We hire out equipment to police forces and event security firms, and want a remotely driven bomb disposal robot for that fleet.
Hirers' crews drive it hard, bring it back dirty and seldom report damage.

1. 80 robots a year, at a build cost of no more than €60,000 each.
2. No more than 220 kg ready to run, the limit of our loading ramps. No higher than 1.5 m when stowed in the van.
3. It passes 850 mm doorways in normal trim, and 550 mm coach and train aisles after a change that needs no tools.
4. It climbs stairs of 40 degrees with 200 mm risers, and does 4 km/h on the level.
5. It lifts 11 kg from the floor at full stretch, at least 1.2 m ahead of its own foremost point, and grips objects up to 250 mm wide.
6. It carries our customers' disrupter: 2.3 kg, 685 mm long, with a 25 mm barrel and two collars 36 mm apart to take the recoil. Three separate firing circuits stay dead until armed.
7. Control and pictures work 300 m from the operator with radio jammers on.
8. The main camera looks all round from 1.6 m above the floor. Driving, gripping and aiming need views of their own.
9. Two hours' work on a charge, at 24 V to suit our chargers.
10. Most distance is covered on tarmac, so what wears there must be ordinary trade stock. Everything that touches the ground is changed in our yard with hand tools.
11. It works in rain and mud.
12. One button on the robot stops all motion and kills the firing circuits. After a power failure the arm can be folded by hand.
13. The maker is a medium-sized machine builder with welding, turning, sheet metal, milling and 3D printing in house. Foundries, forges, plastics and rubber moulders, gear cutters, finishers and electronics firms are within reach.

# The design

**What stairs and a stretched arm ask**

At 40 degrees with 200 mm risers, the stair nosings lie 200 / sin 40° = 311 mm apart. The robot should always rest on at least two, better three. I estimate the centre of gravity at 330 mm up, near the middle. On the stair it moves back 330 × tan 40° = 277 mm, so the rear support must lie well beyond that.

The arm's links are estimated at 14, 11.5 and 21 kg, with centres 0.28, 0.66 and 1.18 m from the shoulder at full stretch. The 11 kg load hangs at 1.79 m. That makes 56 kg·m, or 549 N m at the shoulder.

**Wheels for tarmac, tracks for stairs**

| Question | Options | Choice |
|---|---|---|
| Running gear | Wheels alone need a radius above 200 mm for the riser. Tracks alone climb, but wear moulded rubber on tarmac | Both: stock 13 × 5.00-6 tyres outside the tracks |
| Stair length | Main tracks alone span 356 mm, about one nosing pitch. With front arms only, the rear support is 178 mm behind the middle, less than 277, and it tips | Swinging track arms at both ends: 1,076 mm between end wheels, rear support at 538 mm |
| Arm joints | Linear actuators cannot turn the 210 degrees of the shoulder | Strain-wave drums |
| Link to operator | A 6 mm copper cable fills 300 m × 36 mm² = 10.8 l | 2.4 mm fibre in a 2.3 l drum |
| Batteries | Lithium would save some 10 kg | Sealed lead-acid, for price; the weight now rules it out |

The tyres have a radius of 165 mm and the track cleats 156 mm, so on the level the tracks clear the ground by 9 mm on new, unloaded tyres. Squash and wear eat into that; what remains must be worked out, and the cleats cut lower if they touch. Width is 735 mm on wheels and 482 mm over the bare axle ends.

The track arms are also outriggers. With the front arms up, arm and load put 64 kg·m about the front axle, against 190 kg × 0.178 m = 34, and the robot tips. With them lowered, the end wheels stand 534 mm ahead of the middle: 43 kg·m against 101.

**Track arm, tracks and wheel on one axle**

Each corner carries a track arm, two track pulleys and a wheel. The arm turns on a 62 mm steel sleeve in bronze bushes, and the axle runs inside the sleeve on two 32005 taper roller bearings. This keeps the arm's pivot close to the hull.

With half the robot on one wheel at 2 g, the wheel takes 2.33 kN. The outer bearing sees 2.33 × 235.5 / 70 = 7.8 kN. Bending there is 2.33 kN × 165.5 mm = 386 N m, or 250 MPa in the 25 mm axle, which calls for 42CrMo4. Fatigue at its notched shoulder is still to be reckoned.

The wheel's spindle reaches 54 mm into the axle. Two pins drive the wheel, and a draw bolt with a lever holds it, so it comes off without tools while the track arms hold the robot up.

**Drive torques**

| Axis | Needed | Available |
|---|---|---|
| Travel, each side, 40° stair on the tracks | 238 kg × 9.81 × sin 40° / 2 × 0.1415 m = 106 N m | 90 rated, 170 peak |
| Track arm pair, lifting half the robot | 119 × 9.81 × 0.36 = 420 N m | 580 rated |
| Shoulder | 549 N m | 580 rated, 800 peak |
| Elbow | about 314 N m | 400 rated |
| Wrist pitch | about 173 N m | 210 rated |
| Wrist roll, 11 kg held 100 mm off centre | 10.8 N m | 25 rated |

One 950 W gearmotor a side drives one axle, and an 08B chain takes the drive to the other. This saves two motors and two drives. At 170 N m on the 36.6 mm sprocket radius the chain pulls 4.6 kN, about a quarter of its standard breaking load.

A 200 W self-locking gearmotor turns each pair of track arms through a cross shaft and 17:64 gears, so left and right move together.

**One drum for shoulder, elbow and wrist**

All three joints share the drum, the size 40 strain-wave set of 120:1, bearings and shafts: 240 sets a year instead of three families of 80. The cheeks and the worm gearmotors differ, the latter at 200, 150 and 90 W. Each motor has a spring brake with hand release and a hex socket for winding the joint without power.

The upper arm and forearm are 76.2 × 63.5 mm tube with a 4.76 mm wall. At the first bolt holes the upper arm sees about 27 MPa.

The torso and the hand's slide have no such drum, and would stay where a power failure left them. So the torso's worm ends in a 10 mm hex, out through its cap and a lip seal, and the slide's actuator has a cranking socket in its motor's end. A ratchet brings the torso in from 90 degrees in 38 / 4 = 9.5 turns.

The hand slides out 150 mm and rolls endlessly. Parallel links keep the fingers square while they open to 302 mm. Each presses with 31 N m / 0.14 m = 220 N.

The disrupter lies in two split clamps, the rear one between its collars.

**Fibre and camera height**

The drum holds π/4 × (176² − 70²) × 114 / (2.5 × 2.4) = 389 m; 365 m is wound. A level-wind guide lays it, and a hollow boom leads it out behind the robot.

A fixed pole with its camera at 1.6 m breaks the 1.5 m stowed height, so the mast must lift. One stage of about 400 mm would do. Two of 305 mm cost a second actuator and bring the camera to 1.86 m.

**Making 80 a year**

| Pieces | Material | Process, and what it asks |
|---|---|---|
| Hull sides and tub | 6061, 12.7 mm; 5052, 4.76 mm | Laser, fold, weld; seats bored in line after welding |
| Front deck, drums, fork blocks, boxes | 6061 | Milled; pocket corners to suit the cutters |
| Cheeks, track arm plates, reel frames | 6061 plate | Laser; sleeve and spigot seats milled afterwards, bores for the reel's bushes reamed |
| Axles, sleeves, joint shafts | 42CrMo4 | Turned, with milled squares, keyseats or flutes |
| Pulleys, end wheels, rollers | 6061 | Turned; belt grooves milled in the pulleys, windows in these and the end wheels |
| Rim halves | DC01, 1.9 mm | Spun: one shape, 640 a year |
| Tracks | Natural rubber on aramid cords | Press-moulded: two patterns, 480 a year |
| Slide and mast guides, spool | Acetal | Laser, milled or turned |
| Battery lid | ASA | Printed; no mould to pay for |

A cast hull would need patterns and the same boring. Bought parts include motors, reducers, bearings, actuators, cameras, tyres and the torso's throated worm wheel.

**Wiring that hirers can damage**

Cables cross the arm's pitch joints in outside loops with a connector at each end, so a torn loop is replaced without opening the arm. Firing circuits run as screened pairs in connectors of their own, and are shorted until armed and switched.

The stop button feeds the main contactor's coil, the brakes and the firing board, so pressing it drops them all. The main fuse and two branch fuses sit in a sealed box on the rear deck, reachable with the arm stowed.

**Assembly and yard work**

1. Weld and bore the hull; fit pivots, boards, travel drives, chains and track arm drives.
2. Close it with the front deck, torso already built on, then the rear deck.
3. Fit batteries, track arms, tracks and wheels.
4. Add the arm joint by joint, then the hand, mast and reel; connect and test the stop circuit.

A main track comes off once the wheels are off and its idler is slack. An arm track also needs the main pulley and the disc behind it off; one circlip holds both.

**Check against the brief**

| Need | Verdict |
|---|---|
| €60,000 | Not costed. Shared joints, one travel motor a side and the fabricated hull serve it; dearer batteries do not. The parts list must be priced before release |
| 220 kg | Missed: estimated at 238 kg. Lithium batteries would take off some 10 of the 18 kg and must come in, at the same 28 Ah, matched to the chargers and able to feed both travel motors on a stair. The other 8 must be found part by part, first in the hull plates and the second mast stage |
| Stowed height 1.5 m | Met: 1,351 mm at the worst camera tilt |
| Doorway, aisle | Met: 735 and 482 mm, for 850 and 550 |
| Stairs | To be tested. Travel motors run 18 % over their rating on the tracks, and up to 38 % where the tyres bear; their heating over a flight must be worked out, and larger ones fitted if it is too much |
| 4 km/h | Met: 5.2 on wheels and 4.5 on tracks, until the emptying drum sets the pace, with 4.4 km/h at 300 m of fibre. The reel's motor has a 6:1 gear for this. With 8:1 it would pull a third harder, but allow only 4.4 × 6 / 8 = 3.3 km/h there |
| 11 kg at 1.2 m | Reach met: 1.38 m to the grip's centre at floor level. Lift to be tested, with 5 % in hand at the shoulder on estimated link weights, which must first be worked out from the model |
| 250 mm grip | Met: 302 mm |
| Disrupter | Length and bore fit. The rear clamp is drawn 36 mm wide, the collars' whole gap, and must be narrowed to go in; recoil strength to be tested |
| Firing circuits | Three, isolated; to be tested |
| 300 m with jammers on | Length met: 365 m. The guide stops 9 mm short of each flange, so the winding is to be tested |
| Camera views | Met: 1.86 m, 360 degrees, plus drive, arm and aiming cameras |
| Two hours, 24 V | Voltage met. Time to be tested: over two hours these batteries give 12 Ah each, not 14, so 24 V × 24 Ah / 2 h allows a 288 W average at full discharge. The working draw must be reckoned against it |
| Trade-stock wear parts, yard changes | Yard changes met, as above. Stock tyres take the tarmac's wear only if the tracks stay clear, which isn't shown |
| Rain and mud | To be tested; boxes and hull are gasketed |
| Stop button | To be tested |
| Folding by hand | Met: shoulder, elbow, wrist, torso and the hand's slide can each be wound by hand, if slowly: 20 × 121 / 4 = 605 turns for 90 degrees at the shoulder |

Weak spots still open, and what they need:
- With the wheels off, a full load stretched out sideways tips the robot: 46 kg·m against about 39. It must be lifted ahead. The control must block any pose of arm and track arms that would tip the robot, reckoned with a full hand, the slide out, no wheels and sloping ground; that costs some sideways reach, isn't in the model yet, and is to be tested.
- The torso's worm wheel has about 2 % in hand at peak torque, on a standard's value for the bronze. That peak must be limited lower, or the wheel enlarged.
- With the upper arm stowed, the elbow cannot open through its 180 degrees, as the arm meets the mast. Full reach needs only 157, with the upper arm swung forward; the control must stop the arm short of the mast in every pose.
- The battery's plus cable bends on about 13 mm and the elbow loop flexes on about 37 mm, both tighter than cable makers advise. A short through a split jacket blows the 100 A fuse in each battery string and stops the robot dead, so the plus cable needs a bend to its maker's radius, and room for it has to be found. The elbow loop must be made longer and wider.
- Several cable runs of 155 to 320 mm have no tie; the fixed ones need it.

Open points, not yet in the model that follows:
- Holding up its release: weight, cost, the plus cable and elbow loop, cable ties, track clearance, axle fatigue, travel motor heating, the working draw, the torso's peak torque, the rear clamp and the pose limits.

design.py (build123d, millimetres) builds the pieces and their assembly, and ends with product, the parts list, where each made piece names the folder of its shop programs. Part 1 of 7:

FILE: design.py
"""Six-track, four-wheel bomb disposal robot with a seven-motion arm, a camera mast and a fibre reel.

Millimetres and degrees; x to the robot's right, y forward, z up.
Each piece is built about the axis or datum of the unit that it belongs to.
"""
import functools
import itertools
import math
from collections import defaultdict, namedtuple
from contextlib import contextmanager

from build123d import *


X, Y, Z = Vector(1, 0, 0), Vector(0, 1, 0), Vector(0, 0, 1)
BOTH = (-1, 1)
CUT = Mode.SUBTRACT

# A set of like screws. grip: from under the head to the tapped piece; up: the way the heads point; points: under each head.
Screws = namedtuple("Screws", "kind size length grip up points")
# A set of like dowels, pressed through one piece into the next. grip: the first piece's thickness; points: on its outer face.
Dowels = namedtuple("Dowels", "size length grip up points")


def polar(radius, angle):
    return radius * math.cos(math.radians(angle)), radius * math.sin(math.radians(angle))


def bolt_circle(diameter, count, z, start=0):
    return [(*polar(diameter / 2, start + 360 * k / count), z) for k in range(count)]


def grid(*values):
    """Every point of the given x, y and z, each one number or several."""
    return list(itertools.product(*(v if isinstance(v, (tuple, list, range)) else [v] for v in values)))


def pair(offset, middle=0):
    return middle - offset, middle + offset


# ---- Standards and stock. Screws are stainless A4-80, those of the torso bearing steel 12.9; every thread is set with a medium locking and sealing compound, and every bearing ring with retainer.
PITCH = {3: 0.5, 4: 0.7, 5: 0.8, 6: 1, 8: 1.25, 10: 1.5, 12: 1.75, 16: 1.5, 20: 1.5, 25: 1.5}  # ISO 261; M16, M20 and M25 are the gland threads of EN 60423
CLEARANCE = {3: 3.4, 4: 4.5, 5: 5.5, 6: 6.6, 8: 9, 10: 11}  # ISO 273
CAP_HEAD = {3: (5.5, 2.5), 4: (7, 3), 5: (8.5, 4), 6: (10, 5), 8: (13, 6)}  # ISO 4762: diameter, key
BUTTON_HEAD = {3: (5.7, 1.65, 2), 4: (7.6, 2.2, 2.5), 5: (9.5, 2.75, 3), 6: (10.5, 3.3, 4), 8: (14, 4.4, 5)}  # ISO 7380: diameter, height, key
HEX_HEAD = {6: (10, 4), 8: (13, 5.3), 10: (16, 6.4)}  # ISO 4017: across flats, height
KEYS = {4: (4, 2.5), 6: (6, 3.5), 8: (7, 4), 12: (8, 4)}  # DIN 6885, by width: height, depth in the shaft; the 12 sits 1 shallower, in a hollow axle
CIRCLIPS = {19: (18, 1.2, 1.3), 40: (37.5, 1.75, 1.85), 45: (42.5, 1.75, 1.85), 62: (59, 2, 2.15)}  # DIN 471: groove diameter, thickness, groove width
BEARINGS = {"NJ203": (17, 40, 12), "32005": (25, 47, 15), "7903": (17, 30, 7), "7003": (17, 35, 10), "6809": (45, 58, 7), "32907": (35, 55, 14)}
SEATS = {code: (round(outside - 0.02, 2), width) for code, (_, outside, width) in BEARINGS.items()}  # N7 bores for the outer rings
JOURNALS = {code: bore + 0.01 for code, (bore, _, _) in BEARINGS.items()}  # k5 shafts for the inner rings
EIGHTH, THREE_16, QUARTER, FIVE_16, THREE_8, HALF, THREE_4 = 3.175, 4.76, 6.35, 7.94, 9.53, 12.7, 19.05  # inch plate, bar and tube walls
LID = 3.04
ALU, SHEET_ALU, STEEL, STAINLESS = "aluminium 6061-T6", "aluminium 5052-H32", "alloy steel 42CrMo4", "stainless steel 303"
BRONZE, ACETAL = "phosphor bronze", "acetal (POM)"
LOCK_WASHER, WASHER, SHIM = 2, 2, 0.91
# A circular connector with a 45 degree backshell: panel thread, body, across flats, height of its knee, length of its nose.
Connector = namedtuple("Connector", "thread body flats knee nose")
LOOP_PLUG, TOOL_PLUG = Connector(25, 26, 30, 16, 27), Connector(16, 14, 18, 12, 20)  # sizes M23 and M12
CONNECTOR_THREAD, CONNECTOR_WAY = 6, Vector(1, 0, 1).normalized()

# ---- Hull
HULL_OUT = 122
HULL_IN = HULL_OUT - HALF
HULL_REAR, HULL_FRONT, HULL_FLOOR, HULL_CHIN = -272, 322, 70, 60
DECK, GASKET, GASKET_GAP = 315, 1, 0.85
HULL_RIM = DECK - QUARTER - GASKET_GAP
TUB_BEND = 6.5
TUB_LINE = [(HULL_REAR, HULL_RIM), (HULL_REAR, HULL_FLOOR), (HULL_FRONT - HULL_CHIN, HULL_FLOOR), (HULL_FRONT, HULL_FLOOR + HULL_CHIN), (HULL_FRONT, HULL_RIM)]
RIM_SEAL, TUB_TOP = (6, 4), DECK - QUARTER - 2.9  # the tub's folded walls end under a sponge strip, which takes up their scatter
TUB_FOLD = [(y, min(z, TUB_TOP)) for y, z in TUB_LINE]
DRAIN_AT = (0, HULL_REAR + 30, HULL_FLOOR)
DECK_SEAM, DECK_LAP, FRONT_DECK = 169, 19, THREE_4  # the front deck carries the arm
DECK_SCREW_ROW, FRONT_SCREW_ROW = (-263, -150, -85, -20, 55, 110, 160), (180, 222, 264, 306)
DECK_SCREWS, FRONT_DECK_SCREWS = (Screws("button", 5, 16, QUARTER + GASKET_GAP, Z, grid(pair(HULL_OUT - HALF / 2), row, DECK)) for row in (DECK_SCREW_ROW, FRONT_SCREW_ROW))
SEAM_SCREWS = Screws("sunk", 5, 20, QUARTER + GASKET_GAP, Z, grid(pair(40), DECK_SCREW_ROW[-1], DECK))
NAME_PLATE, NAME_PLATE_AT = (76, 22, 0.91), (-15, HULL_REAR, 230)
TOW_LUG, TOW_LUG_Z = 22, (266, 330)
TOW_LUG_SCREWS = Screws("cap", 6, 35, TOW_LUG, -Y, grid(0, HULL_REAR - TOW_LUG, (273, 287)))
NOSE_CAMERA_Z = 255
NOSE_CAMERA_SCREWS = Screws("button", 4, 10, 5, Y, grid(pair(30), HULL_FRONT + 5, pair(30, NOSE_CAMERA_Z)))

# ---- Running gear. A corner's frame has Z outward along the axle from the robot's middle, and X along the track arm.
AXLE_Y, AXLE_Z = 177.8, 165
AXLE, AXLE_SQUARE, AXLE_HEAD, AXLE_END, AXLE_SOCKET = 25, 19, 40, 241, 56  # square at its inner end, bored for the wheel's spindle at the outer
SLEEVE, SLEEVE_END, SLEEVE_NOSE = 62, 61, 156
AXLE_SHIM, AXLE_SEAL, AXLE_COLLAR = 1, (32, 47, 7), 161
CONE_SPAN = (SLEEVE_END + AXLE_SHIM, 147)  # over two taper roller bearings, back to back: a 2 g bump on one axle puts 7.8 kN on the outer one, which bears 32
HOUSING, HOUSING_BORE, HOUSING_END, BUSH_FLANGE = 80, 68, 88, 2
HOUSING_SCREWS = Screws("button", 6, 22, HALF, Z, bolt_circle(108, 4, HULL_OUT))
PLATE_IN = 131
PLATE_OUT = PLATE_IN + THREE_8
PLATE_SCREWS = Screws("button", 6, 16, THREE_8, Z, bolt_circle(82, 6, PLATE_OUT))
PLATE_DOWELS = Dowels(8, 16, THREE_8, Z, bolt_circle(82, 2, PLATE_OUT, 90))
FLUTE, SLEEVE_FLUTES = 7, (64, 16)  # the swing gear's serration: circle and count
SWING_MODULE, SWING_GEAR, SWING_PINION, GEAR_IN, GEAR_OUT = 2.5, 64, 17, 66, 85.9
CROSS_ANGLE = 143
CROSS_AT = polar(SWING_MODULE * (SWING_GEAR + SWING_PINION) / 2, CROSS_ANGLE)
CROSS_SHOULDER, CROSS_BEARING, CROSS_CAP = 64, 109, 50
CROSS_CAP_SCREWS = Screws("button", 5, 12, 4, Z, bolt_circle(62, 4, HULL_OUT + 4, 45))
SPROCKET_IN, CHAIN_AT, CHAIN_PITCH, SPROCKET_TEETH, CHAIN_ROLLER = 41, 51.5, 12.7, 18, 8.5  # ISO 606 chain 08B
SPROCKET_R = CHAIN_PITCH / 2 / math.sin(math.pi / SPROCKET_TEETH)
QUILL_END = -32
CHAIN_INSIDE, CHAIN_GUIDE, GUIDE_PILLAR, TENSIONER_AT = SPROCKET_R - 5.5, 12, 52, 106  # about the middle of a chain's loop
GUIDE_FACE = HULL_IN - GUIDE_PILLAR - CHAIN_AT
CHAIN_GUIDE_SCREWS = Screws("sunk", 5, 20, CHAIN_GUIDE, -Z, grid(pair(80), 5, GUIDE_FACE - CHAIN_GUIDE))
TENSIONER_SCREWS = Screws("button", 4, 12, 2, Z, grid(pair(8, TENSIONER_AT), 21, GUIDE_FACE + 2))
PULLEY_KEY, PINION_KEY, SWING_KEY = (AXLE_HEAD, 12, 70, 198), (22, 6, 40, 86.5), (25, 8, 63, 0)
TRAVEL_SHIM, TRAVEL_HOLE, TRAVEL_MOTOR_D, TRAVEL_BOX = 1.52, 11, 88, ((-170, -130), (-8, 14), pair(18))
TRAVEL_FOOT = HULL_FLOOR + THREE_16 + TRAVEL_SHIM - AXLE_Z
TRAVEL_SCREWS = Screws("button", 8, 22, WASHER + THREE_16 + TRAVEL_SHIM, -Y, grid(pair(34), HULL_FLOOR - WASHER - AXLE_Z, pair(20)))
SWING_WORM, SWING_PAD = 44, -48
SWING_SCREWS = Screws("cap", 6, 30, THREE_4, -X, grid(SWING_PAD - THREE_4, SWING_WORM, pair(18)))
BAR_SCREWS = [Screws("button", 8, 25, HALF, Z * s, [(SWING_PAD - THREE_4 / 2, SWING_WORM, s * HULL_OUT)]) for s in BOTH]
ARM_LANE, MAIN_LANE, LANE, FLANGE, MAIN_FLANGE = 145, 191, 44, 3, 298
INNER_FLANGE = (MAIN_LANE + 0.8, MAIN_LANE + 0.8 + 2.28)  # between the two pulleys of an axle
BELT, BELT_WIDTH, CLEAT, TOOTH, TOOTH_R = 6, 37, 9, 3, 5
TRACK_PITCH, CORD, CORD_WIDTH = 25.4, 1.2, 33  # the pitch holds along the cords, and the wheelbase is 14 pitches
PULLEY_TEETH, TRACK_TEETH = 35, {"Arm": 62, "Main": 66}  # both pulleys of an axle are of one size, so that all six tracks run at one speed
PULLEY_R = round((PULLEY_TEETH * TRACK_PITCH / math.pi - CORD) / 2, 2)
ARM_FLANGE, PULLEY_WINDOW, PULLEY_WINDOWS = 290, 60, (180, 6)  # the webs' windows, with their circle and count
TRACK_ARM = 360
IDLER_R, IDLER_RIM, ROLLER_R, ROLLER_RIM, END_WHEEL_R, END_WHEEL_RIM, END_WINDOWS = 34, 44, 31, 35, 97.5, 104, 7
IDLER_AT, ROD_AT, ROD_COLLAR = (194, 51.1), (206, -38), (32, 10)
RUN_SLOPE = math.asin((PULLEY_R - TOOTH - END_WHEEL_R) / TRACK_ARM)  # the lower run rises to the end wheel
ROLLERS_AT = [(x, (x * math.sin(RUN_SLOPE) + ROLLER_R + TOOTH - PULLEY_R) / math.cos(RUN_SLOPE)) for x in (161, 243)]
MID_IDLER_Z, MID_ROLLER_Z = 248.7, AXLE_Z - PULLEY_R + TOOTH + ROLLER_R
STUB, STUB_BUSH, STUB_THREAD, STUB_PLAY = 22, 27, 17, 0.3
STUB_LANE = ARM_LANE - PLATE_OUT
POST_HEIGHT, POST_FOOT, POST_HEEL = MAIN_LANE - STUB_LANE - HULL_OUT, 12, 20
POST_SCREWS = Screws("cap", 6, 22, POST_FOOT, Z, grid(48, pair(11), POST_FOOT))
LUG, LUG_Z, JACK_OUT = 16, 288, 9.5
LUG_SCREWS = Screws("cap", 5, 25, LUG, Z, grid(0, pair(11), LUG))
ROD_SCREWS = [Screws("cap", 8, 25, THREE_8, Z * s, [(0, 0, s * PLATE_OUT)]) for s in BOTH]

# ---- Wheels: 13 x 5.00-6 tyres on split rims
WHEEL_AT, TYRE_R, TYRE_HALF, KNOB_ROWS = 305, 165, 62.5, 26
RIM_SEAT_R, RIM_R, RIM_DEPTH, RIM_SHEET, RIM_BEND = 76.2, 87.5, 50, 1.9, 5
BEAD_R = RIM_SEAT_R - 1.6  # the beads are stretched 2 % over their seats
HUB_IN, HUB_SEAT, HUB_END, HUB_NOSE = MAIN_LANE + LANE, WHEEL_AT - RIM_SHEET, 328, 40
RIM_SCREWS = Screws("hex", 8, 20, 2 * RIM_SHEET, Z, bolt_circle(64, 4, WHEEL_AT + RIM_SHEET, 45))
RIM_TIES = Screws("hex", 6, 12, 2 * RIM_SHEET, Z, bolt_circle(108, 4, WHEEL_AT + RIM_SHEET))
DRIVE_PINS, DRIVE_PIN_OUT, DRIVE_FACE = bolt_circle(72, 2, HUB_IN, 90), 16, 94
SPINDLE_SPAN, DRAW_THREAD = (AXLE_END - AXLE_SOCKET + 2, WHEEL_AT - 5), AXLE_END - AXLE_SOCKET - 5
VALVE_WAY, VALVE_Z, LEVER_AT = -Vector(*polar(1, 45)), 16, HUB_END + 12
VALVE_AT = Z * VALVE_Z - VALVE_WAY * RIM_SEAT_R

# ---- Batteries and their cover
BATTERY, BATTERY_GAP, BATTERY_FRONT, TRAY = (99, 151, 95), 2, 165, 6  # the standard case of a 6-DZM-12
STRINGS_AT = [BATTERY_FRONT - BATTERY[1] - k * (BATTERY[1] + BATTERY_GAP) for k in range(2)]  # the rear faces of two strings, each of two batteries side by side
BATTERY_X, PACK_SPAN = (BATTERY[0] + BATTERY_GAP) / 2, (pair(BATTERY[0] + BATTERY_GAP / 2), (STRINGS_AT[1], BATTERY_FRONT))
TERMINAL_X, TERMINAL_Y, TERMINAL_Z, PACK_HIGH, PACK_WALL = 35.5, 12, 98, 106, 2
POLE_X, BUS_BAR, LUG_THICK, FUSE_BLADE = BATTERY_X + TERMINAL_X, (14, 1.9), 1, 0.9  # plus lies on the left and minus on the right
HATCH_WAY, HATCH_RIM, HATCH_BASE = (92, 95), 9, DECK + GASKET_GAP  # half sizes of the service opening under the batteries
HATCH_TOP = HATCH_BASE + THREE_16
HATCH_SCREWS = Screws("sunk", 5, 12, THREE_16 + GASKET_GAP, Z, grid(*((0, *pair(half + HATCH_RIM)) for half in HATCH_WAY), HATCH_TOP)[1:])
COVER_HALF, COVER_SHEET, COVER_BEND, COVER_SPAN, COVER_HEM = 120, LID, 4, (-104, 156), 328
PAD = 3
COVER_TOP = HATCH_TOP + PACK_HIGH + PAD + COVER_SHEET
COVER_LINE = [(COVER_HALF, COVER_HEM), (COVER_HALF, COVER_TOP), (-COVER_HALF, COVER_TOP), (-COVER_HALF, COVER_HEM)]
LATCH_Y, LATCH_Z, KEEPER_Z = 26, 360, 302
LATCH_SCREWS = Screws("button", 3, 5, 2, Z, grid(pair(21), 0, 2))
KEEPER_SCREWS = Screws("button", 3, 8, 2, Z, grid(0, pair(12.5), 2))
TRAY_SPAN = pair(110.5), (STRINGS_AT[1] - 5, BATTERY_FRONT + 5)
TRAY_SCREWS = Screws("button", 4, 10, TRAY, Z, grid(pair(105.5), pair(125), HATCH_TOP + TRAY))

# ---- Torso, about its upright axis on the deck
TORSO_AT = (0, 255, DECK)
RING_BORE, RING_RACE, RING, RING_HIGH = 55, 85, 120, 15  # crossed roller ring RU85
RING_SCREWS = Screws("steel cap", 5, 30, RING_HIGH, Z, bolt_circle(105, 8, RING_HIGH, 22.5))
WORM_MODULE, WORM_WHEEL_TEETH, WORM_D, WORM_Z, WORM_HALF = 2.5, 38, 28, 34, 15
WORM_HELIX = 5.1
WORM_BEARINGS = {-1: "7003", 1: "7903"}  # the worm goes in through the larger seat, under the cap
WORM_WHEEL_R = WORM_MODULE * WORM_WHEEL_TEETH / math.cos(math.radians(WORM_HELIX)) / 2
WORM_Y, WORM_BACKLASH = -round(WORM_WHEEL_R + WORM_D / 2, 1), 0.1
WORM_LEAD, WORM_ROOT, WORM_GAP = math.pi * WORM_MODULE / math.cos(math.radians(WORM_HELIX)), WORM_D - 2.5 * WORM_MODULE, 1.8
WORM_SPAN, WORM_BLOCK_HALF, WORM_CAP, WORM_END, WORM_KEY = 50, 62, 42, 84, (12, 4, 20, 72)
CRANK_FLATS, CRANK_SPAN, CRANK_SEAL = 10, (-80, -68), (12, 18, 3)  # the worm's hex end, outside its cap: a ratchet here winds the torso without power
WHEEL_TOP, TORSO_COVER, TORSO_COVER_HIGH, COLUMN, COLUMN_TOP, CABLE_BORE = 44, 132, 55, 80, 58, 34
BASE_SPAN, BASE_TOP = (-52, 70), COLUMN_TOP + 20
COLUMN_SCREWS = Screws("steel cap", 5, 65, 55, Z, bolt_circle(65, 8, RING_HIGH + 55, 22.5))
WORM_BLOCK_SCREWS = Screws("cap", 6, 30, FRONT_DECK, -Z, grid(pair(55.5), pair(7, WORM_Y), -FRONT_DECK))
TORSO_COVER_SCREWS = Screws("cap", 4, 12, 6, Z, [(*polar(73, a), 6) for a in (-10, 45, 135, 190)])
TORSO_MOTOR_SCREWS = Screws("cap", 4, 35, 27, Z, bolt_circle(39, 4, WORM_BLOCK_HALF + 27, 45))
WORM_CAP_SCREWS = Screws("cap", 4, 12, 4 + SHIM, -Z, bolt_circle(44, 4, -WORM_BLOCK_HALF - SHIM - 4, 45))
WORM_FRAME = Plane((0, WORM_Y, WORM_Z), x_dir=Y, z_dir=-X).location

# ---- Arm. A joint's frame has Z along its axis, to the right, and X along the link that the drum carries.
SHOULDER_AT = (55, 155)  # ahead of the torso's axis, above the deck
ELBOW_AT, FOREARM = (440, -134), 380
SHOULDER_ANGLE, ELBOW_ANGLE, WRIST_ANGLE = 172, -174, 18
LINK_WIDE, LINK_DEEP = 76.2, 63.5
DRUM, DRUM_BORE, DRUM_HALF, NECK_END, TANG_END = 146, 108, LINK_WIDE / 2, 82, 132
TANG_WIDE, TANG_DEEP = LINK_WIDE - 2 * THREE_16 - 0.2, LINK_DEEP - 2 * THREE_16 - 0.1  # tangs, plugs and guides are finished to the measured bore of each lot of tube
SPLINE_RING, SPLINE_RING_IN, CUP_FLOOR, CUP_BOSS = 135, DRUM_HALF - 24, -15, 64  # strain wave set of size 40
CAP_OUT, CAP_NOSE, CONE_IN, CONE_OUT = DRUM_HALF + 10, 52, 33.5, 47.5
CHEEK_IN, CHEEK_R, SPIGOT = 53, 42, 42
CHEEK_OUT = CHEEK_IN + HALF
HUB_OUT = CHEEK_OUT + 9
SERRATED, SHAFT_FLUTES = 32, (35.4, 10)
CAP_SCREWS = {-1: Screws("cap", 6, 16, 5, -Z, bolt_circle(120, 10, -DRUM_HALF - 5)), 1: Screws("cap", 6, 40, 29, Z, bolt_circle(120, 10, DRUM_HALF + 5))}
CUP_SCREWS = Screws("cap", 8, 20, 8, Z, bolt_circle(46, 6, CUP_FLOOR + 8))
HUB_SCREWS = Screws("hex", 8, 20, 9, -Z, bolt_circle(62, 6, -HUB_OUT))
CUP_DOWELS = Dowels(8, 20, CUP_SCREWS.grip, Z, bolt_circle(50, 3, CUP_FLOOR + CUP_SCREWS.grip, 30))
HUB_DOWELS = Dowels(8, 20, HUB_SCREWS.grip, -Z, bolt_circle(66, 3, -HUB_OUT, 30))
HUB_SET_SCREW = Screws("set", 5, 20, 0, Y, [(0, SERRATED / 2 - 0.025 + 20, 4.5 - HUB_OUT)])
INPUT_SHAFT = (7, HUB_OUT + 41.3)  # hollow; a screw through it draws the wave generator against its end
GENERATOR_SCREW = Screws("cap", 6, 120, INPUT_SHAFT[1] - INPUT_SHAFT[0], Z, [(0, 0, INPUT_SHAFT[1])])
TRUNNION_SCREWS = Screws("sunk", 8, 20, 9, Z, bolt_circle(62, 2, HUB_OUT))
GEARBOX_WIDE, GEARBOX_HALF, GEARBOX_WORM = 50, 29, 31
GEARBOX_SCREWS = Screws("cap", 5, 50, 42, Z, grid(pair(22), pair(22), HUB_OUT + 42))
JOINT_MOTORS = {"Shoulder": (200, 20, 64, 150, 2900), "Elbow": (150, 15, 60, 130, 2300), "Wrist": (90, 12.5, 54, 105, 1600)}  # watts, worm ratio, diameter, length, grams
STRAIN_WAVE_RATIO = 120
FORK_BODY, FORK_PLUG = 50, 42
UPPER_TUBE_END, FORE_TUBE_END = 420, 250
TANG_BOLT_AT, PLUG_BOLT_AT, LINK_BOLT_Z = 104, -20, pair(20)
FORK_HOLES, FORK_PINS = grid((11, FORK_BODY - 11), pair(20)), grid(FORK_BODY / 2, pair(22))
BASE_HOLES, BASE_PINS = (grid(row, (COLUMN_TOP + BASE_TOP) / 2) for row in ((-42, -8, 24, 58), (-25, 41)))
TORSO_PORT, UPPER_PORT, UPPER_TOOL_PORT = (-80, -24), 358, (322, 14)
ARM_BOX = ((118, 242), (-88, 32), 80)  # along the link, across it, deep
TERMINAL_BOX = ((122, 232), (-42, 42), 38)
BOX_WALL, ARM_BOX_WAY, TERMINAL_BOX_WAY = 5, (208, 13), 170
ARM_BOX_PORT = (-22, -DRUM_HALF - 52)
AXIS_BOARD_IN_ARM, TOOL_BOARD_AT = (180, -40), [sum(span) / 2 for span in ARM_BOX[:2]]
REST_AT, REST_HIGH = 150, 62
TUBE_FRAME = Plane((0, 0, 0), x_dir=-Z, z_dir=X).location  # Z along the link, X to the left

# ---- Last link. Its frame has Z along the link from the wrist's axis, Y up and X to the left.
WRIST_TUBE, WRIST_WALL, WRIST_END = 95, 6, 490
WRIST_HALF = WRIST_TUBE / 2
WRIST_INSIDE = WRIST_HALF - WRIST_WALL
WRIST_DROP = WRIST_INSIDE - TANG_DEEP / 2 - 0.05
PACKER = 2 * WRIST_DROP
SLIDER, SLIDER_START, NOSE, SLIDE_TRAVEL = 76.2, 165, WRIST_END + 2, 150
WRIST_WINDOW, WINDOW_RIM = (64, 34), 10  # in the housing's underside, behind the slider: the hand's plug is reached through it
WINDOW_AT = Plane((0, -WRIST_HALF, 149), x_dir=X, z_dir=-Y).location
WINDOW_COVER, WINDOW_TOP = [pair(size / 2 + WINDOW_RIM) for size in WRIST_WINDOW], GASKET_GAP + THREE_16
WINDOW_SCREWS = Screws("button", 4, 10, WINDOW_TOP, Z, grid(*(pair(size / 2 + 4) for size in WRIST_WINDOW), WINDOW_TOP))
HAND_PLUG_AT = Plane((-11, 0, GASKET_GAP), x_dir=X, z_dir=-Z).location
WEAR_STRIP, WEAR_STRIP_AT = (50, 165, 3.2), 252
WEAR_SCREWS = Screws("sunk", 3, 6, WEAR_STRIP[2], Z, grid(0, pair(60), WEAR_STRIP[2]))
NOSE_BACK, NOSE_FACE, NOSE_END, NOSE_TOP = NOSE - 30, NOSE + 12, NOSE + 28, 96
NOSE_SCREWS = [Screws("button", 4, 10, EIGHTH + 0.05, Y * s, grid(pair(27), s * SLIDER / 2, NOSE - 11)) for s in BOTH]
SLIDE_DRIVE_AT = (24, WRIST_HALF + 22)
SLIDE_BRACKET_SCREWS = Screws("cap", 6, 12, 6, Y, grid((-28, 0, 28), WRIST_HALF + 6, -30))
ROLL_PILLAR, ROLL_PILLARS = 90, grid(pair(27), pair(27), NOSE_BACK)
ROLL_PLATE = NOSE_BACK - ROLL_PILLAR
ROLL_MOTOR_FACE, ROLL_MOTOR_LENGTH, GRIP_MOTOR_LENGTH = ROLL_PLATE - QUARTER, 145, 84
ROLL_PLATE_SCREWS = Screws("cap", 5, 12, QUARTER, -Z, [(x, y, ROLL_MOTOR_FACE) for x, y, _ in ROLL_PILLARS])
ROLL_MOTOR_SCREWS = Screws("sunk", 4, 12, QUARTER, Z, bolt_circle(32, 4, ROLL_PLATE, 45))
SLIP_RING_SCREWS = Screws("cap", 3, 12, QUARTER, -Z, bolt_circle(50, 2, ROLL_MOTOR_FACE))
SPINDLE, SPINDLE_BORE, SPINDLE_BACK, SPINDLE_WALL, STEM = 45, 37, 420, 528, 20
ROLL_KEY, STEM_SCREW = (12, 4, 25, ROLL_PLATE + 15.5), Screws("set", 4, 5, 0, -X, [(-10.99, 0, ROLL_PLATE + 24)])
SPINDLE_SCREWS = [Screws("cap", 4, 10, 4, X * s, [(s * SPINDLE / 2, 0, SPINDLE_BACK + 5)]) for s in BOTH]
PALM_BACK, PALM_FRONT, PALM_HALF, PALM_ROOM = 536, 616, 60, 16
PALM_FACE = PALM_ROOM + FIVE_16
PALM_SCREWS = Screws("cap", 5, 16, PALM_BACK - SPINDLE_WALL, -Z, grid(pair(28.5), pair(9), SPINDLE_WALL))
PALM_LID_SCREWS = Screws("sunk", 4, 16, FIVE_16, Y, grid(pair(51), PALM_FACE, (PALM_BACK + 9, PALM_FRONT - 9)))
GRIP_MOTOR_SCREWS = Screws("sunk", 3, 12, PALM_BACK - SPINDLE_WALL, Z, bolt_circle(27, 4, PALM_BACK, 45))
GRIP_MODULE, GRIP_TEETH, GRIP_X, GRIP_Z, GRIP_JOURNAL, GRIP_FLATS = 1.5, 22, 27, 580, 14, 10
RACK_HALF, RACK_SPAN, RACK_GAPS = GRIP_X - GRIP_MODULE * GRIP_TEETH / 2, (552, 590), range(-6, 2)
FINGER_LINK, FOLLOWER_AT, FINGER, FINGER_FACE, GRIP_RANGE = 140, (-15, 22), 138, -11, (-6.4, 75)
NOTCH, NOTCH_HALF, NOTCH_DEEP, GRIP_PAD, BLADE = 78, 26, 19, (22, 2), 28
LINK_IN = PALM_FACE + 0.3
LINK_OUT = LINK_IN + QUARTER
TOOL_BLOCK, TOOL_BLOCK_AT = (160, 66, 52), (-6, 272)
TOOL_BLOCK_SCREWS = Screws("cap", 6, 45, 39.2, Z, grid(pair(70), (-21, 0, 21), 39.2))
RISER_SCREWS = Screws("cap", 8, 25, HALF, Z, grid(pair(42), pair(16), TOOL_BLOCK[2] + HALF))
BARREL, BARREL_AT, BARREL_SPAN, CLAMPS_AT, CLAMP_HALF, AIM_AT = 25, (152, 105), (-280, 405), (-114, -36), 18, (-45, 232)
CLAMP_SCREWS = Screws("cap", 8, 25, HALF, -Z, grid(pair(10), pair(16), TOOL_BLOCK[2]))
CLAMP_GAP, CLAMP_CAP_SCREWS = 1, Screws("cap", 6, 35, 22.5, Z, grid(0, pair(18.5), BARREL_AT[1] + 22))
ARM_CAMERA_AT, CAMERA_LENGTH = (-22, WRIST_HALF + 26), 70
CAMERA_HOLES = grid(pair(14), -16, 0)
LAMP_SCREWS = Screws("button", 4, 8, 4, Z, grid(0, (-12, 12), 4))

# ---- Linear actuators: Z along the rod, the motor toward +X
ACTUATOR_DEAD, ACTUATOR_BOX, ACTUATOR_TUBE = 88, 52, 28
ACTUATOR_HOLES = grid(0, pair(10), 0)

# ---- Mast, about its upright axis on the deck
MAST_AT = (-77, -212, DECK)
FOOT, FOOT_TOP = 88.9, 155
COLUMN_BASE = FOOT_TOP + QUARTER
MAST_TUBES = {"column": (76.2, 50.8), "middle": (63.5, 38.1), "top": (50.8, 25.4)}
MAST_STROKE, GUIDE_LIP, GUIDE_DEEP, GUIDE_PLAY = 305, 6, 22, 0.2
COLLAR_BASE = COLUMN_BASE + MAST_STROKE + ACTUATOR_DEAD
COLLAR_TOP, MAST_COLUMN_TOP = COLLAR_BASE + THREE_4, COLLAR_BASE - GUIDE_LIP - 2
MIDDLE_BASE, TOP_BASE = COLUMN_BASE + 12, COLUMN_BASE + 48
BRACKET_BASE, MAST_TOP = COLLAR_TOP + ACTUATOR_BOX + 3, COLUMN_BASE + 545
LOWER_DRIVE_AT, UPPER_DRIVE_AT, HANGER_AT = (-60, -22), (56, 0), (47, -26)
HANGER_FOOT = BRACKET_BASE - MAST_STROKE - ACTUATOR_DEAD
PEG_DEEP = 5 - EIGHTH  # set screws whose tips keep the plastic guides and shoes in their tubes
GUIDE_PEGS = {name: Screws("set", 4, length, 0, Y, [(16, MAST_TUBES[tube][1] / 2 - EIGHTH - PEG_DEEP + length, z)]) for name, tube, length, z in (
    ("column guide", "column", 5, MAST_COLUMN_TOP - 9), ("middle guide", "middle", 16, COLLAR_TOP - 9), ("middle shoe", "middle", 5, MIDDLE_BASE + 7), ("top shoe", "top", 5, TOP_BASE + 7))}
FOOT_SCREWS = Screws("cap", 5, 16, QUARTER, -Z, grid((-20, 28), pair((FOOT - THREE_8) / 2), -QUARTER))
FOOT_CAP_SCREWS = Screws("cap", 5, 16, QUARTER, Z, [(x, y, COLUMN_BASE) for x, y, _ in FOOT_SCREWS.points])
SPEAKER, SPEAKER_DEEP, SPEAKER_AT = 100, 58, (40, 124)
SPEAKER_SCREWS = Screws("cap", 5, 16, 8, -X, grid(-FOOT / 2 - 8, 22, pair(20, SPEAKER_AT[1])))
MIC_AT = (-92, 275, DECK)
MIC_POST_SCREWS, MIC_Z = Screws("cap", 4, 12, 6, Z, grid(0, pair(13), 6)), 32

# ---- Camera head, about the pan axis on the mast's top plate
HEAD_POST, HEAD_POST_TOP, NECK, NECK_TOP, KNOB_Z, HEAD_PORT_Z = 50, 100, 20, 127, 88, 60
HEAD_POST_SCREWS = Screws("cap", 5, 16, QUARTER, -Z, grid(pair(16), pair(19.5), -QUARTER))
HEAD, HEAD_BASE, HEAD_TOP, HEAD_WALL, TILT_Z, PAN_ANGLE = (80, 62), 130, 254, 5, 221, -27
HEAD_MOTOR, HEAD_MOTOR_LENGTH, HEAD_SHAFT, HEAD_SHAFT_OUT, HEAD_BLEND = 44, 46, 16, 22, 3
HEAD_MOTOR_SCREWS = Screws("sunk", 3, 10, HEAD_WALL, Z, bolt_circle(34, 4, HEAD_WALL, 45))
HEAD_SET_SCREW = Screws("set", 6, 12, 0, X, [(HEAD_SHAFT / 2 - 1 + 12, 0, 15)])
PAN_MOTOR_AT = Plane((0, 0, HEAD_BASE + HEAD_WALL), x_dir=-Y, z_dir=-Z).location
TILT_MOTOR_AT = Plane((HEAD[0] / 2 - HEAD_WALL, 0, TILT_Z), x_dir=-Z, z_dir=X).location
HEAD_LID = HEAD[1] / 2 + GASKET_GAP
HEAD_LID_SCREWS = Screws("button", 3, 10, LID + GASKET_GAP, Y, grid(pair(HEAD[0] / 2 - 4), HEAD_LID + LID, (HEAD_BASE + 4, HEAD_TOP - 4)))
TILT_RANGE, TILT_PIN, TILT_PIN_AT, TILT_GROOVE = (-90, 90), 4, 26, 5.2  # a pin in the camera's case meets the ends of a groove in the head
CASE = ((HEAD[0] / 2 + 2, HEAD[0] / 2 + 78), (-34, 86), (-33, 27))  # about the tilt axis
CASE_LID = THREE_16
CASE_TOP = CASE[2][1] + GASKET_GAP + CASE_LID
LENS_X = CASE[0][0] + 44
CASE_SCREWS = Screws("button", 4, 12, CASE_LID + GASKET_GAP, Z, grid((CASE[0][0] + 5, CASE[0][1] - 5), (CASE[1][0] + 5, CASE[1][1] - 5), CASE_TOP))
ZOOM_SCREWS = Screws("sunk", 3, 10, HEAD_WALL, -Z, grid(LENS_X, (20, 60), CASE[2][0]))
HEAD_LAMP_AT = Plane((LENS_X - 8, -20, CASE_TOP), x_dir=Y).location

# ---- Fibre reel. Its frame has Z along the drum's axle, to the right, X forward and Y up.
REEL_AT = (-5, -351, 587)
REEL_LEFT, REEL_RIGHT = -86, 56  # inner faces of the frames
REEL_OUT = REEL_RIGHT + THREE_8
REEL_POST, REEL_RAIL, REEL_TOP, REEL_NOSE = (-99, -53), (-215, -168), 120, 30
REEL_BARS = {"Top": (REEL_POST, (REEL_TOP - THREE_4, REEL_TOP)), "Front": ((REEL_NOSE - THREE_4, REEL_NOSE), REEL_RAIL), "Rear": ((REEL_POST[0], REEL_POST[0] + HALF), (-97, -55))}
SPOOL, SPOOL_CORE, SPOOL_SPAN, SPOOL_FLANGE, WINDING, REEL_AXLE = 198, 70, (-78, 36), 4, 176, 12
SPOOL_SCREWS = Screws("sunk", 4, 12, SPOOL_FLANGE, Z, bolt_circle(50, 3, SPOOL_FLANGE))
REEL_MOTOR_AT, WIND_AT, WIND_SCREW, WIND_LEAD, GUIDE_AT, GUIDE_HALF = (-73, -128), (-82, 82), 10, 2.5, sum(SPOOL_SPAN) / 2, 9
BIG_PULLEY, SMALL_PULLEY, BELT_LANES = 25, 12.5, (REEL_OUT + 2, REEL_OUT + 20)
REEL_MOTOR_SCREWS = Screws("sunk", 4, 16, THREE_8, Z, bolt_circle(34, 4, REEL_OUT, 45))
REEL_MOUNT = MAST_AT[1] - FOOT / 2 - REEL_AT[1]
REEL_MOUNT_SCREWS = Screws("cap", 8, 90, REEL_MOUNT - REEL_NOSE + THREE_4 - 3, -X, grid(REEL_NOSE - THREE_4 + 3, pair(13, sum(REEL_RAIL) / 2), -55))
REEL_COVER, REEL_COVER_TOP, REEL_SHEET, REEL_BEND = ((REEL_POST[0], 42), (REEL_RAIL[0], REEL_TOP)), REEL_OUT + 60, 1.52, 2
REEL_RELIEF, REEL_GASKET, REEL_COVER_RIM = THREE_16, 3, REEL_OUT + 2.6
COVER_PILLARS = [(-88, -200, REEL_OUT), (-88, 30, REEL_OUT), (30, 105, REEL_OUT), (30, -50, REEL_OUT)]
REEL_COVER_SCREWS = Screws("button", 5, 8, REEL_SHEET, Z, [(x, y, REEL_COVER_TOP + REEL_SHEET) for x, y, _ in (*COVER_PILLARS, (0, 0, 0))])
AXIS_BOARD_IN_REEL = (-1, -160)
REEL_GLANDS = {"reel trunk": (-56, -189), "reel mast": (-82, -187), "reel motor": (-56, -164), "reel fibre": (-82, -164)}
GLAND_GUARD, GLAND_GUARD_AT = (56, 52), Plane((REEL_POST[0], -192.5, REEL_OUT), x_dir=Z, z_dir=-X).location
GLAND_GUARD_SCREWS = Screws("button", 4, 10, LID, Z, grid(-THREE_8 / 2, pair(17), LID))
CONVERTER, CONVERTER_SPAN, CONVERTER_Z = 44, (-35, 50), -62
CONVERTER_SCREWS = Screws("cap", 4, 10, 4, Y, grid(REEL_NOSE - THREE_4 / 2, REEL_RAIL[1] + 4, (-32, -18)))
STRAP, STRAP_Z, STRAP_ENDS = (24, 3), 98, (-42, 38)
STRAP_RIVETS = [((STRAP_ENDS[0] - 10, REEL_TOP + STRAP[1], STRAP_Z), Y), ((REEL_POST[0] - STRAP[1], STRAP_ENDS[1] + 10, STRAP_Z), -X)]
SPOOL_PIN_Z = REEL_LEFT + 4.5
FIBRE_BEND, FIBRE_WAY, AXLE_WINDOW = 32, (-40, 32), (0, 54)  # the fibre's inner end sweeps from the core's surface into the hollow axle
BOOM_ROOT, BOOM_ANGLE, BOOM_STEM, BOOM_END, BOOM_TUBE, BOOM_COLLAR = (-130, 183), 192, 135, 452, 25, (31, 22)
FIBRE, GUIDE_EYE, BOOM_BORE, BOOM_PLUG, BOOM_SPIGOT = 2.4, (45, 13), 11, 28, 25
EYELET_BORE, EYELET_SHANK, EYELET_FLARE, EYELET_BACK = 5, (10, 6), (20, 65), 26  # the flare's radius and angle; at the ends of its traverse the fibre leans 55 degrees
BOOM_SPIGOT_D = BOOM_TUBE - 4.2
BOOM_SCREW = Screws("button", 3, 8, (BOOM_COLLAR[0] - BOOM_SPIGOT_D) / 2, Y, [(0, BOOM_COLLAR[0] / 2, BOOM_STEM + BOOM_COLLAR[1] / 2)])
BOOM_POST_X, KNUCKLE = -80, 28
BOOM_POST_SCREWS = Screws("sunk", 8, 30, THREE_4, -Y, grid(BOOM_POST_X, REEL_TOP - THREE_4, (14, 34)))
BOOM_Z, SHEAVE_R, SHEAVE_RIM, SHEAVE_WIDE, SHEAVE_BACK = GUIDE_AT, 19, 23, 16, 58
KNUCKLE_SCREWS = Screws("button", 8, 40, KNUCKLE, -Z, grid(pair(9, BOOM_POST_X), 134, BOOM_Z - KNUCKLE / 2))

# ---- Electrics
BOARD, BOARD_PILLAR = 1.6, 6
DRIVE_BOARD, DRIVE_BOARD_Z = (140, 100), 148
CONTROL_BOARD, CONTROL_BOARD_Z = (200, 96), 183
AXIS_BOARD, TOOL_BOARD = (100, 80), (96, 60)
SWITCHGEAR_Z, SWITCHGEAR_SCREWS, FUSE_HIGH, CONTACTOR_HIGH = 229, Screws("cap", 4, 10, 4, Z, grid(pair(28), 0, 4)), 34, 56
LOW_LANE, TIE_ROW, LANE_X = 262, (-125, 90, 210), HULL_IN - 11
HIGH_LANE = dict(zip(TIE_ROW, (294, 290, 283)))
FRONT_TIE_AT, TORSO_TIE_AT = (0, HULL_FRONT - THREE_16, 273), (0, -46, BASE_TOP)
TIE_SCREW = Screws("button", 4, 8, 3.8, Z, [(0, 0, 3.8)])
STOP_BUTTON_AT, MAIN_SWITCH_AT, CHARGE_SOCKET_AT, SWITCH_DEEP = (78, -240), (78, -192), (36, -252), 22
REAR_GLAND_AT, MIC_GLAND_AT, MINUS_GLAND_AT = (44, -216), (-92, 240), (74, -161)
FUSE_AT, FUSE_OUTLET, FUSE_OUTLET_AT = (7, -180), (34, 16), 38  # on the open rear deck, so that its lid comes off with the arm stowed
FUSE_BOX = Plane((*FUSE_AT, DECK), x_dir=-Y).location
GLAND_HIGH, GLAND_POT, SOCKET, SOCKET_HIGH = 20, 14, 20, 8  # a coil cord passes its socket's hole, and is plugged before the socket is screwed in
GLAND_BORES = {"rear deck": 6, "microphone": 4.5, "shoulder motor": 5, "elbow motor": 5, "wrist motor": 4, "wrist top": 4, "mast foot": 6, "mast drive": 3, "head post": 3,
               "reel trunk": 6, "reel mast": 6, "reel motor": 4}
JACKET_BORES = {"reel fibre": 3, "battery minus": 9}

# The nets on the pins of the connectors. M: motor, BRK: brake, POS and ENC: position, VID and VGND: video and its screen, T: tool circuit.
PINS = {
    "Drive board": {"J1": "+24V", "J6": "GND", "J2": "M1A", "J7": "M1B", "J3": "+12V POS2 GND M2A - M2B", "J4": "+12V ENCA ENCB GND BRK1 +24V_RUN", "J5": "+12V GND CANH CANL +24V_RUN - - -"},
    "Control board": {"J1": "+24V", "J10": "GND", "J2": "+24V_LOGIC RUN +24V_RUN COIL", "J3": "+12V GND CANH CANL +24V_RUN +12V GND CANH CANL +24V_RUN", "J4": "+12V VID0 GND", "J5": "MIC GND",
                      "J6": "+12V POS1 GND M1A - M1B", "J7": "+12V_ARM POS2 GND +24V_RUN M2A BRK2 - M2B", "J8": "+24V_ARM +24V_ARM GND GND CANH CANL +12V_ARM +24V_RUN VID1 VGND VID2 VGND",
                      "J9": "+24V_REEL GND +12V CANH CANL MIC TALK - - VID3 VGND VIDEO VGND SPK"},
    "Axis board": {"J1": "+24V +24V +12V +24V_RUN CANH CANL SPK GND GND VID1 VID2 VGND MIC TALK", "J2": "+12V POS1 GND +24V_RUN M1A BRK1 - M1B",
                   "J3": "+12V GND BRK2 POS2 +24V_RUN VID1 VID2 VGND SPK ZOOM M2A M2B BRK3 M3A M3B M4A M4B M5A M5B LAMP", "J4": "+12V GND CANH CANL +24V_RUN VID2 VGND MIC TALK -"},
    "Tool board": {"J1": "+24V_RUN GND CANH CANL", "J2": "T1A T1B T2A T2B T3A T3B", "J3": "+ACC1 GND +ACC2 GND"},
    "Shoulder connector": {"insert": "+24V +24V GND GND +12V +24V_RUN CANH CANL VID1 VGND VID2 VGND"},  # a power contact for each wire of the arm's feed
}


def board_holes(size):
    """At the corners, and half way along a long board."""
    return grid(pair(size[0] / 2 - 4.5) + (0,) * (size[0] > 150), pair(size[1] / 2 - 4.5), 0)


# ======== The parts list, and the features that the pieces share
PIECES, FEATURES, OPEN = {}, {}, []


def listed(name, entry):
    """Enters a piece in the parts list, and keeps its holes, threads and other features for the shop."""
    def decorate(function):
        @functools.cache
        @functools.wraps(function)
        def build(*sizes):
            OPEN.append(defaultdict(list))
            part = function(*sizes)
            part.label = name.format(*sizes)
            FEATURES[part.label] = OPEN.pop()
            line = {k: v.format(*sizes) if isinstance(v, str) else v(*sizes) if callable(v) else v for k, v in entry.items()}
            if "bought" not in line:
                line["folder"] = part.label.lower().replace(" ", "_")
            if FEATURES[part.label]["threads"]:
                line["threads"] = FEATURES[part.label]["threads"]
            PIECES[part.label] = line
            return part
        return build
    return decorate


def made(name, material=ALU, finish="aluminium", **more):
    return listed(name, dict(material=material, finish=finish, **more))


def bought(name, sold_as, finish=None, **more):
    return listed(name, dict(bought=sold_as, **({"finish": finish} if finish else {}), **more))


def note(kind, **values):
    OPEN[-1][kind].append(values)


def thread(size, start, end, male=True, pitch=None):
    note("threads", **{"male": male, "d": size, "pitch": pitch or PITCH[size], "from": list(Vector(start)), "to": list(Vector(end))})


def face(points):
    return Face(Wire.make_polygon(points))


def lathe_section(start, outside, inside=(), edge=0.5):
    """Half section of a round piece on Z. Each step is (diameter, the z where it ends); open corners get a lead-in chamfer."""
    def side(steps, way):
        points, z0, sizes = [], start, [way * d for d, _ in steps]
        for k, (d, z1) in enumerate(steps):
            c = min(edge, (z1 - z0) / 3)
            first, last = (c and d and way * d - 2.5 * c >= max(others, default=-math.inf) for others in (sizes[:k], sizes[k + 1:]))
            points += [(d / 2 - way * c, z0), (d / 2, z0 + c)] if first else [(d / 2, z0)]
            points += [(d / 2, z1 - c), (d / 2 - way * c, z1)] if last else [(d / 2, z1)]
            z0 = z1
        return points
    return turned_section(side(outside, 1), side(inside or [(0, outside[-1][1])], -1))


def turned_section(outer, inner):
    note("turned", outer=outer, inner=inner)
    return face([(r, 0, z) for r, z in outer + inner[::-1]])


def block(xs, ys, zs, mode=Mode.ADD, radius=0, along=Axis.Z):
    """A box between the given limits, its edges along one axis rounded."""
    box = Solid.make_box(*(abs(b - a) for a, b in (xs, ys, zs)), Plane((min(xs), min(ys), min(zs))))
    add(box.fillet(radius, box.edges().filter_by(along)) if radius else box, mode=mode)


def cylinder(diameter, start, way, length):
    return Solid.make_cylinder(diameter / 2, length, Plane(start, z_dir=way))


def boss(diameter, start, way, length, mode=Mode.ADD):
    add(cylinder(diameter, start, way, length), mode=mode)


def hexagon(flats, z):
    return face(bolt_circle(flats / math.cos(math.pi / 6), 6, z))


def drill_shape(diameter, point, way, depth, pointed):
    tip = diameter / 2 / math.tan(math.radians(59)) if pointed else 0
    half = face([(0, 0, 0), (diameter / 2, 0, 0), (diameter / 2, 0, depth), (0, 0, depth + tip)])
    return Plane(point, z_dir=way).location * Solid.revolve(half, 360, Axis.Z)


def cut_holes(p, tools):
    if not OPEN[-1]["undrilled"]:
        note("undrilled", shape=p.part)
    add(tools, mode=CUT)


def drill(p, diameter, points, way, depth, blind=False, **how):
    """Drilled holes; how: ream=True for a fit, flat=True for a counterbore."""
    cut_holes(p, [drill_shape(diameter, q, way, depth, blind and not how) for q in points])
    if blind and how.get("ream"):
        cut_holes(p, [drill_shape(diameter - 0.1, q, way, depth + 1, True) for q in points])
    for q in points:
        note("holes", at=Vector(q), along=way, d=diameter, depth=depth, blind=blind, **how)

def tap(p, size, points, way, depth, blind=True):
    """Tapped holes, drawn at the major diameter; a blind one is drilled two pitches deeper."""
    core, deeper = round(size - PITCH[size] + 0.01, 1), depth + 2 * PITCH[size] * blind
    cut_holes(p, [cylinder(size, q, way, depth) for q in points])
    if blind:
        cut_holes(p, [drill_shape(core, q, way, deeper, True) for q in points])
    for q in points:
        note("holes", at=Vector(q), along=way, d=core, depth=deeper, blind=blind, tap=size, tap_depth=depth)
        thread(size, q, Vector(q) + way * depth, male=False)


def thread_for(p, screws, through=0):
    """The tapped holes of a set of screws: blind, or through a wall of that thickness."""
    depth = through or math.ceil(screws.length - screws.grip + 1.5 * PITCH[screws.size])
    tap(p, screws.size, [Vector(q) - screws.up * screws.grip for q in screws.points], -screws.up, depth, not through)


def clear_for(p, screws, counterbore=0, below=0, depth=0):
    """The clearance holes of a set of screws, in a piece that starts so far below their heads."""
    points, d = [Vector(q) - screws.up * below for q in screws.points], CLEARANCE[screws.size]
    if counterbore:
        drill(p, CAP_HEAD[screws.size][0] + 1, [q + screws.up * counterbore for q in points], -screws.up, counterbore, True, flat=True)
    sink = {"countersink": round(2.24 * screws.size, 2)} if screws.kind == "sunk" and not below else {}
    drill(p, d, points, -screws.up, depth or screws.grip - below, **sink)
    for mouth in sink.values():
        cut_holes(p, [Solid.make_cone(mouth / 2, d / 2, (mouth - d) / 2, Plane(q, z_dir=-screws.up)) for q in points])


def press_holes(p, dowels):
    drill(p, dowels.size - 0.02, dowels.points, -dowels.up, dowels.grip, ream=True)


def ream_for(p, dowels, through=0):
    """The close holes that a set of dowels reaches into: blind, or through a wall of that thickness."""
    drill(p, dowels.size, [Vector(q) - dowels.up * dowels.grip for q in dowels.points], -dowels.up, through or math.ceil(dowels.length - dowels.grip), not through, ream=True)


def mill_away(faces, up, depth):
    """Pockets or notches that the mill cuts in a turned, sawn or laser-cut blank, down from the given faces."""
    add([Solid.extrude(f, -up * depth) for f in faces], mode=CUT)
    note("pockets", faces=faces, up=up, depth=depth)


def disc(diameter, centre, up=Z):
    return Face(Wire.make_circle(diameter / 2, Plane(centre, z_dir=up)))


def slot_face(length, width):
    a, r = (length - width) / 2, width / 2
    return Face(Wire([Edge.make_line((-a, -r), (a, -r)), Edge.make_three_point_arc((a, -r), (a + r, 0), (a, r)),
                      Edge.make_line((a, r), (-a, r)), Edge.make_three_point_arc((-a, r), (-a - r, 0), (-a, -r))]))


def key_place(key):
    """The floor of a keyseat on the +X side of a shaft. key: (shaft diameter, width, length, z of its middle)."""
    shaft, width, _, z = key
    return Plane((shaft / 2 - KEYS[width][1], 0, z), x_dir=Z, z_dir=X).location


def keyseat(key):
    _, width, length, _ = key
    mill_away([key_place(key) * Pos(0, 0, KEYS[width][1]) * slot_face(length, width)], X, KEYS[width][1])


def keyway(key, z0, z1):
    shaft, width = key[:2]
    top = shaft / 2 + KEYS[width][0] - KEYS[width][1] + 0.3
    block((0, top), pair(width / 2), (z0, z1), CUT)
    note("broached", span=(z0 - 1, z1 + 1), section={"type": "keyway", "w": width, "to": top})


def flutes(circle, count, z, smaller=0):
    return [disc(FLUTE - smaller, q) for q in bolt_circle(circle, count, z)]


def serrated_bore(diameter, circle, count, z0, z1):
    """The broached bore for a fluted shaft."""
    outline = disc(diameter, (0, 0, z0)).cut(*flutes(circle, count, z0, 0.08)).face()
    add(Solid.extrude(outline, Z * (z1 - z0)), mode=CUT)
    note("broached", span=(z0, z1), outline=outline)


def frame_gasket(xs, ys, width, corner, screws=(), thickness=GASKET):
    with BuildPart() as p:
        block(xs, ys, (0, thickness), radius=3)
        block(*((a + width, b - width) for a, b in (xs, ys)), (0, thickness), CUT, corner)
        for size, x, y in screws:
            boss(size, (x, y, 0), Z, thickness, CUT)
    return p.part


def gear_face(module, teeth, z, backlash=0.15):
    """Involute teeth of 20 degrees, the first one on +X."""
    pitch, pressure = module * teeth / 2, math.radians(20)
    base, root, tip = pitch * math.cos(pressure), pitch - 1.25 * module, pitch + module

    def half_angle(r):
        a = math.acos(min(base / r, 1))
        return math.degrees((math.pi * module / 2 - backlash) / (2 * pitch) + math.tan(pressure) - pressure - math.tan(a) + a)

    low, edges = max(base, root), []
    for k in range(teeth):
        def at(r, way, tooth=k):
            return Vector(*polar(r, 360 * tooth / teeth + way * half_angle(r)), z)
        for way in BOTH:
            edges.append(Edge.make_three_point_arc(*(at(r, way) for r in (low, (low + tip) / 2, tip))))
            if low > root:
                edges.append(Edge.make_line(at(root, way), at(low, way)))
        edges += [Edge.make_line(at(tip, -1), at(tip, 1)), Edge.make_line(at(root, 1), at(root, -1, k + 1))]
    return Face(Wire(edges))


def hob_teeth(module, teeth, z0, z1, backlash=0.15):
    """Cuts the gaps between the teeth out of a turned blank."""
    wheel = Solid.extrude(gear_face(module, teeth, z0, backlash), Z * (z1 - z0))
    add(cylinder(module * (teeth + 4), (0, 0, z0), Z, z1 - z0).cut(wheel), mode=CUT)
    note("hobbed", **{"module": module, "teeth": teeth, "from": z0, "to": z1, "backlash": backlash})


def box_tube(width, height, wall, z0, z1, radius=3):
    """A sawn length of rectangular tube on Z."""
    block(pair(width / 2), pair(height / 2), (z0, z1), radius=radius)
    block(pair(width / 2 - wall), pair(height / 2 - wall), (z0, z1), CUT)
    note("sawn", axis="Z", centre=[0, 0, 0], span=(z0, z1), section={"type": "box", "w": width, "h": height, "wall": wall, "r": radius})


def tangents(wheels):
    """For a band that runs anticlockwise round (x, y, radius) wheels: the angle of its outward normal on the straight after each. A negative radius bends it inward."""
    return [math.degrees(math.atan2(b[1] - a[1], b[0] - a[0]) - math.acos((a[2] - b[2]) / math.dist(a[:2], b[:2]))) for a, b in zip(wheels, wheels[1:] + wheels[:1])]


def wraps(wheels):
    """The normal's angle where the band meets and leaves each wheel."""
    after = tangents(wheels)
    return [(a, a + (b - a) % 360 - 360 * (w[2] < 0)) for w, a, b in zip(wheels, after[-1:] + after, after)]


def on_wheel(wheel, angle, offset=0):
    return Vector(wheel[0], wheel[1]) + Vector(*polar(wheel[2] + offset, angle))


def wrapped(wheels, offset=0):
    """The face inside a band round the wheels."""
    edges = []
    for wheel, following, (a, b) in zip(wheels, wheels[1:] + wheels[:1], wraps(wheels)):
        edges.append(Edge.make_three_point_arc(*(on_wheel(wheel, angle, offset) for angle in (a, (a + b) / 2, b))))
        edges.append(Edge.make_line(on_wheel(wheel, b, offset), on_wheel(following, b, offset)))
    return Face(Wire(edges))


def band(wheels, inner, outer):
    return Face(wrapped(wheels, outer).outer_wire(), [wrapped(wheels, inner).outer_wire()])


def folded_section(corners, thickness, radius):
    """Section of a folded sheet. The corners lie on one face, the metal to their left; radius is the inner one."""
    corners = [Vector(c) for c in corners]
    ways = [(b - a).normalized() for a, b in zip(corners, corners[1:])]
    edges, ends = [], []
    for offset in (0, thickness):
        last = first = corners[0] + Z.cross(ways[0]) * offset
        for corner, a, b in zip(corners[1:], ways, ways[1:]):
            r = radius + thickness if a.cross(b).Z > 0 else -radius
            middle = Z.cross(a + b).normalized()
            centre = corner + middle * (r / middle.dot(Z.cross(a)))
            arc = [centre - n * (r - offset) for n in (Z.cross(a), middle, Z.cross(b))]
            edges += [Edge.make_line(last, arc[0]), Edge.make_three_point_arc(*arc)]
            last = arc[2]
        ends.append((first, corners[-1] + Z.cross(ways[-1]) * offset))
        edges.append(Edge.make_line(last, ends[-1][1]))
    return Face(Wire(edges + [Edge.make_line(a, b) for a, b in zip(*ends)]))


# ======== Standard parts
def cap_screw(size, length):
    head, key = CAP_HEAD[size]
    with BuildPart() as p:
        revolve(lathe_section(-length, [(size, 0), (head, size)], edge=size / 10), Axis.Z)
        extrude(hexagon(key, size), -0.55 * size, mode=CUT)
    return p.part


@bought("Cap screw M{0}x{1}", "ISO4762 M{0}x{1}", "stainless steel")
def make_cap_screw(size, length):
    return cap_screw(size, length)


@bought("Cap screw M{0}x{1}", "ISO4762 M{0}x{1} 12.9", "zinc steel")
def make_steel_cap_screw(size, length):
    return cap_screw(size, length)


@bought("Button screw M{0}x{1}", "ISO7380 M{0}x{1}", "stainless steel")
def make_button_screw(size, length):
    head, height, key = BUTTON_HEAD[size]
    with BuildPart() as p:
        with BuildSketch(Plane.XZ):
            Polygon((0, -length), (size / 2, -length), (size / 2, 0), (head / 2, 0), (head / 2, 0.2 * height), (0.38 * head, 0.7 * height), (0.62 * key, height), (0, height), align=None)
        revolve(axis=Axis.Z)
        extrude(hexagon(key, height), -0.6 * height, mode=CUT)
    return p.part


@bought("Countersunk screw M{0}x{1}", "ISO10642 M{0}x{1}", "stainless steel")
def make_countersunk_screw(size, length):
    with BuildPart() as p:
        with BuildSketch(Plane.XZ):
            Polygon((0, -length), (size / 2, -length), (size / 2, -0.62 * size), (1.12 * size, 0), (0, 0), align=None)
        revolve(axis=Axis.Z)
        extrude(hexagon(BUTTON_HEAD[size][2], 0), -0.44 * size, mode=CUT)
    return p.part


@bought("Hex bolt M{0}x{1}", "ISO4017 M{0}x{1}", "stainless steel")
def make_hex_bolt(size, length):
    flats, height = HEX_HEAD[size]
    with BuildPart() as p:
        extrude(hexagon(flats, 0), height)
        boss(size, (0, 0, 0), -Z, length)
    return p.part


@bought("Set screw M{0}x{1}", "ISO4026 M{0}x{1}", "stainless steel")
def make_set_screw(size, length):
    with BuildPart() as p:
        revolve(lathe_section(-length, [(size, 0)]), Axis.Z)
        extrude(hexagon(size / 2, 0), -0.4 * length, mode=CUT)
    return p.part


@bought("Nut M6", "ISO4032 M6", "stainless steel")
def make_nut():
    with BuildPart() as p:
        extrude(hexagon(10, 0), 5.2)
        Hole(3)
    return p.part


@bought("Thin nut M12", "ISO4035 M12", "stainless steel")
def make_thin_nut():
    with BuildPart() as p:
        extrude(hexagon(18, 0), 6)
        Hole(6)
    return p.part


def washer(bore, outside, thickness):
    with BuildPart() as p:
        revolve(lathe_section(0, [(outside, thickness)], [(bore, thickness)], 0), Axis.Z)
    return p.part


@bought("Wide washer M5", "ISO 7093 washer 5.3 x 15 x 1.2", "stainless steel", material="stainless steel 304")
def make_wide_washer():
    return washer(5.3, 15, 1.2)


@bought("Washer M10", "ISO 7089 washer 10.5 x 20 x 2", "stainless steel", material="stainless steel 304")
def make_link_washer():
    return washer(10.5, 20, WASHER)


@bought("Sealing washer M8", "bonded sealing washer 8.4 x 22 x 2", "stainless steel", material="stainless steel 304")
def make_sealing_washer():
    return washer(8.4, 22, WASHER)


@bought("Lock washer M12", "wedge-locking washer pair 13 x 19.5 x 2", "stainless steel", material="stainless steel 304")
def make_lock_washer():
    return washer(13, 19.5, LOCK_WASHER)
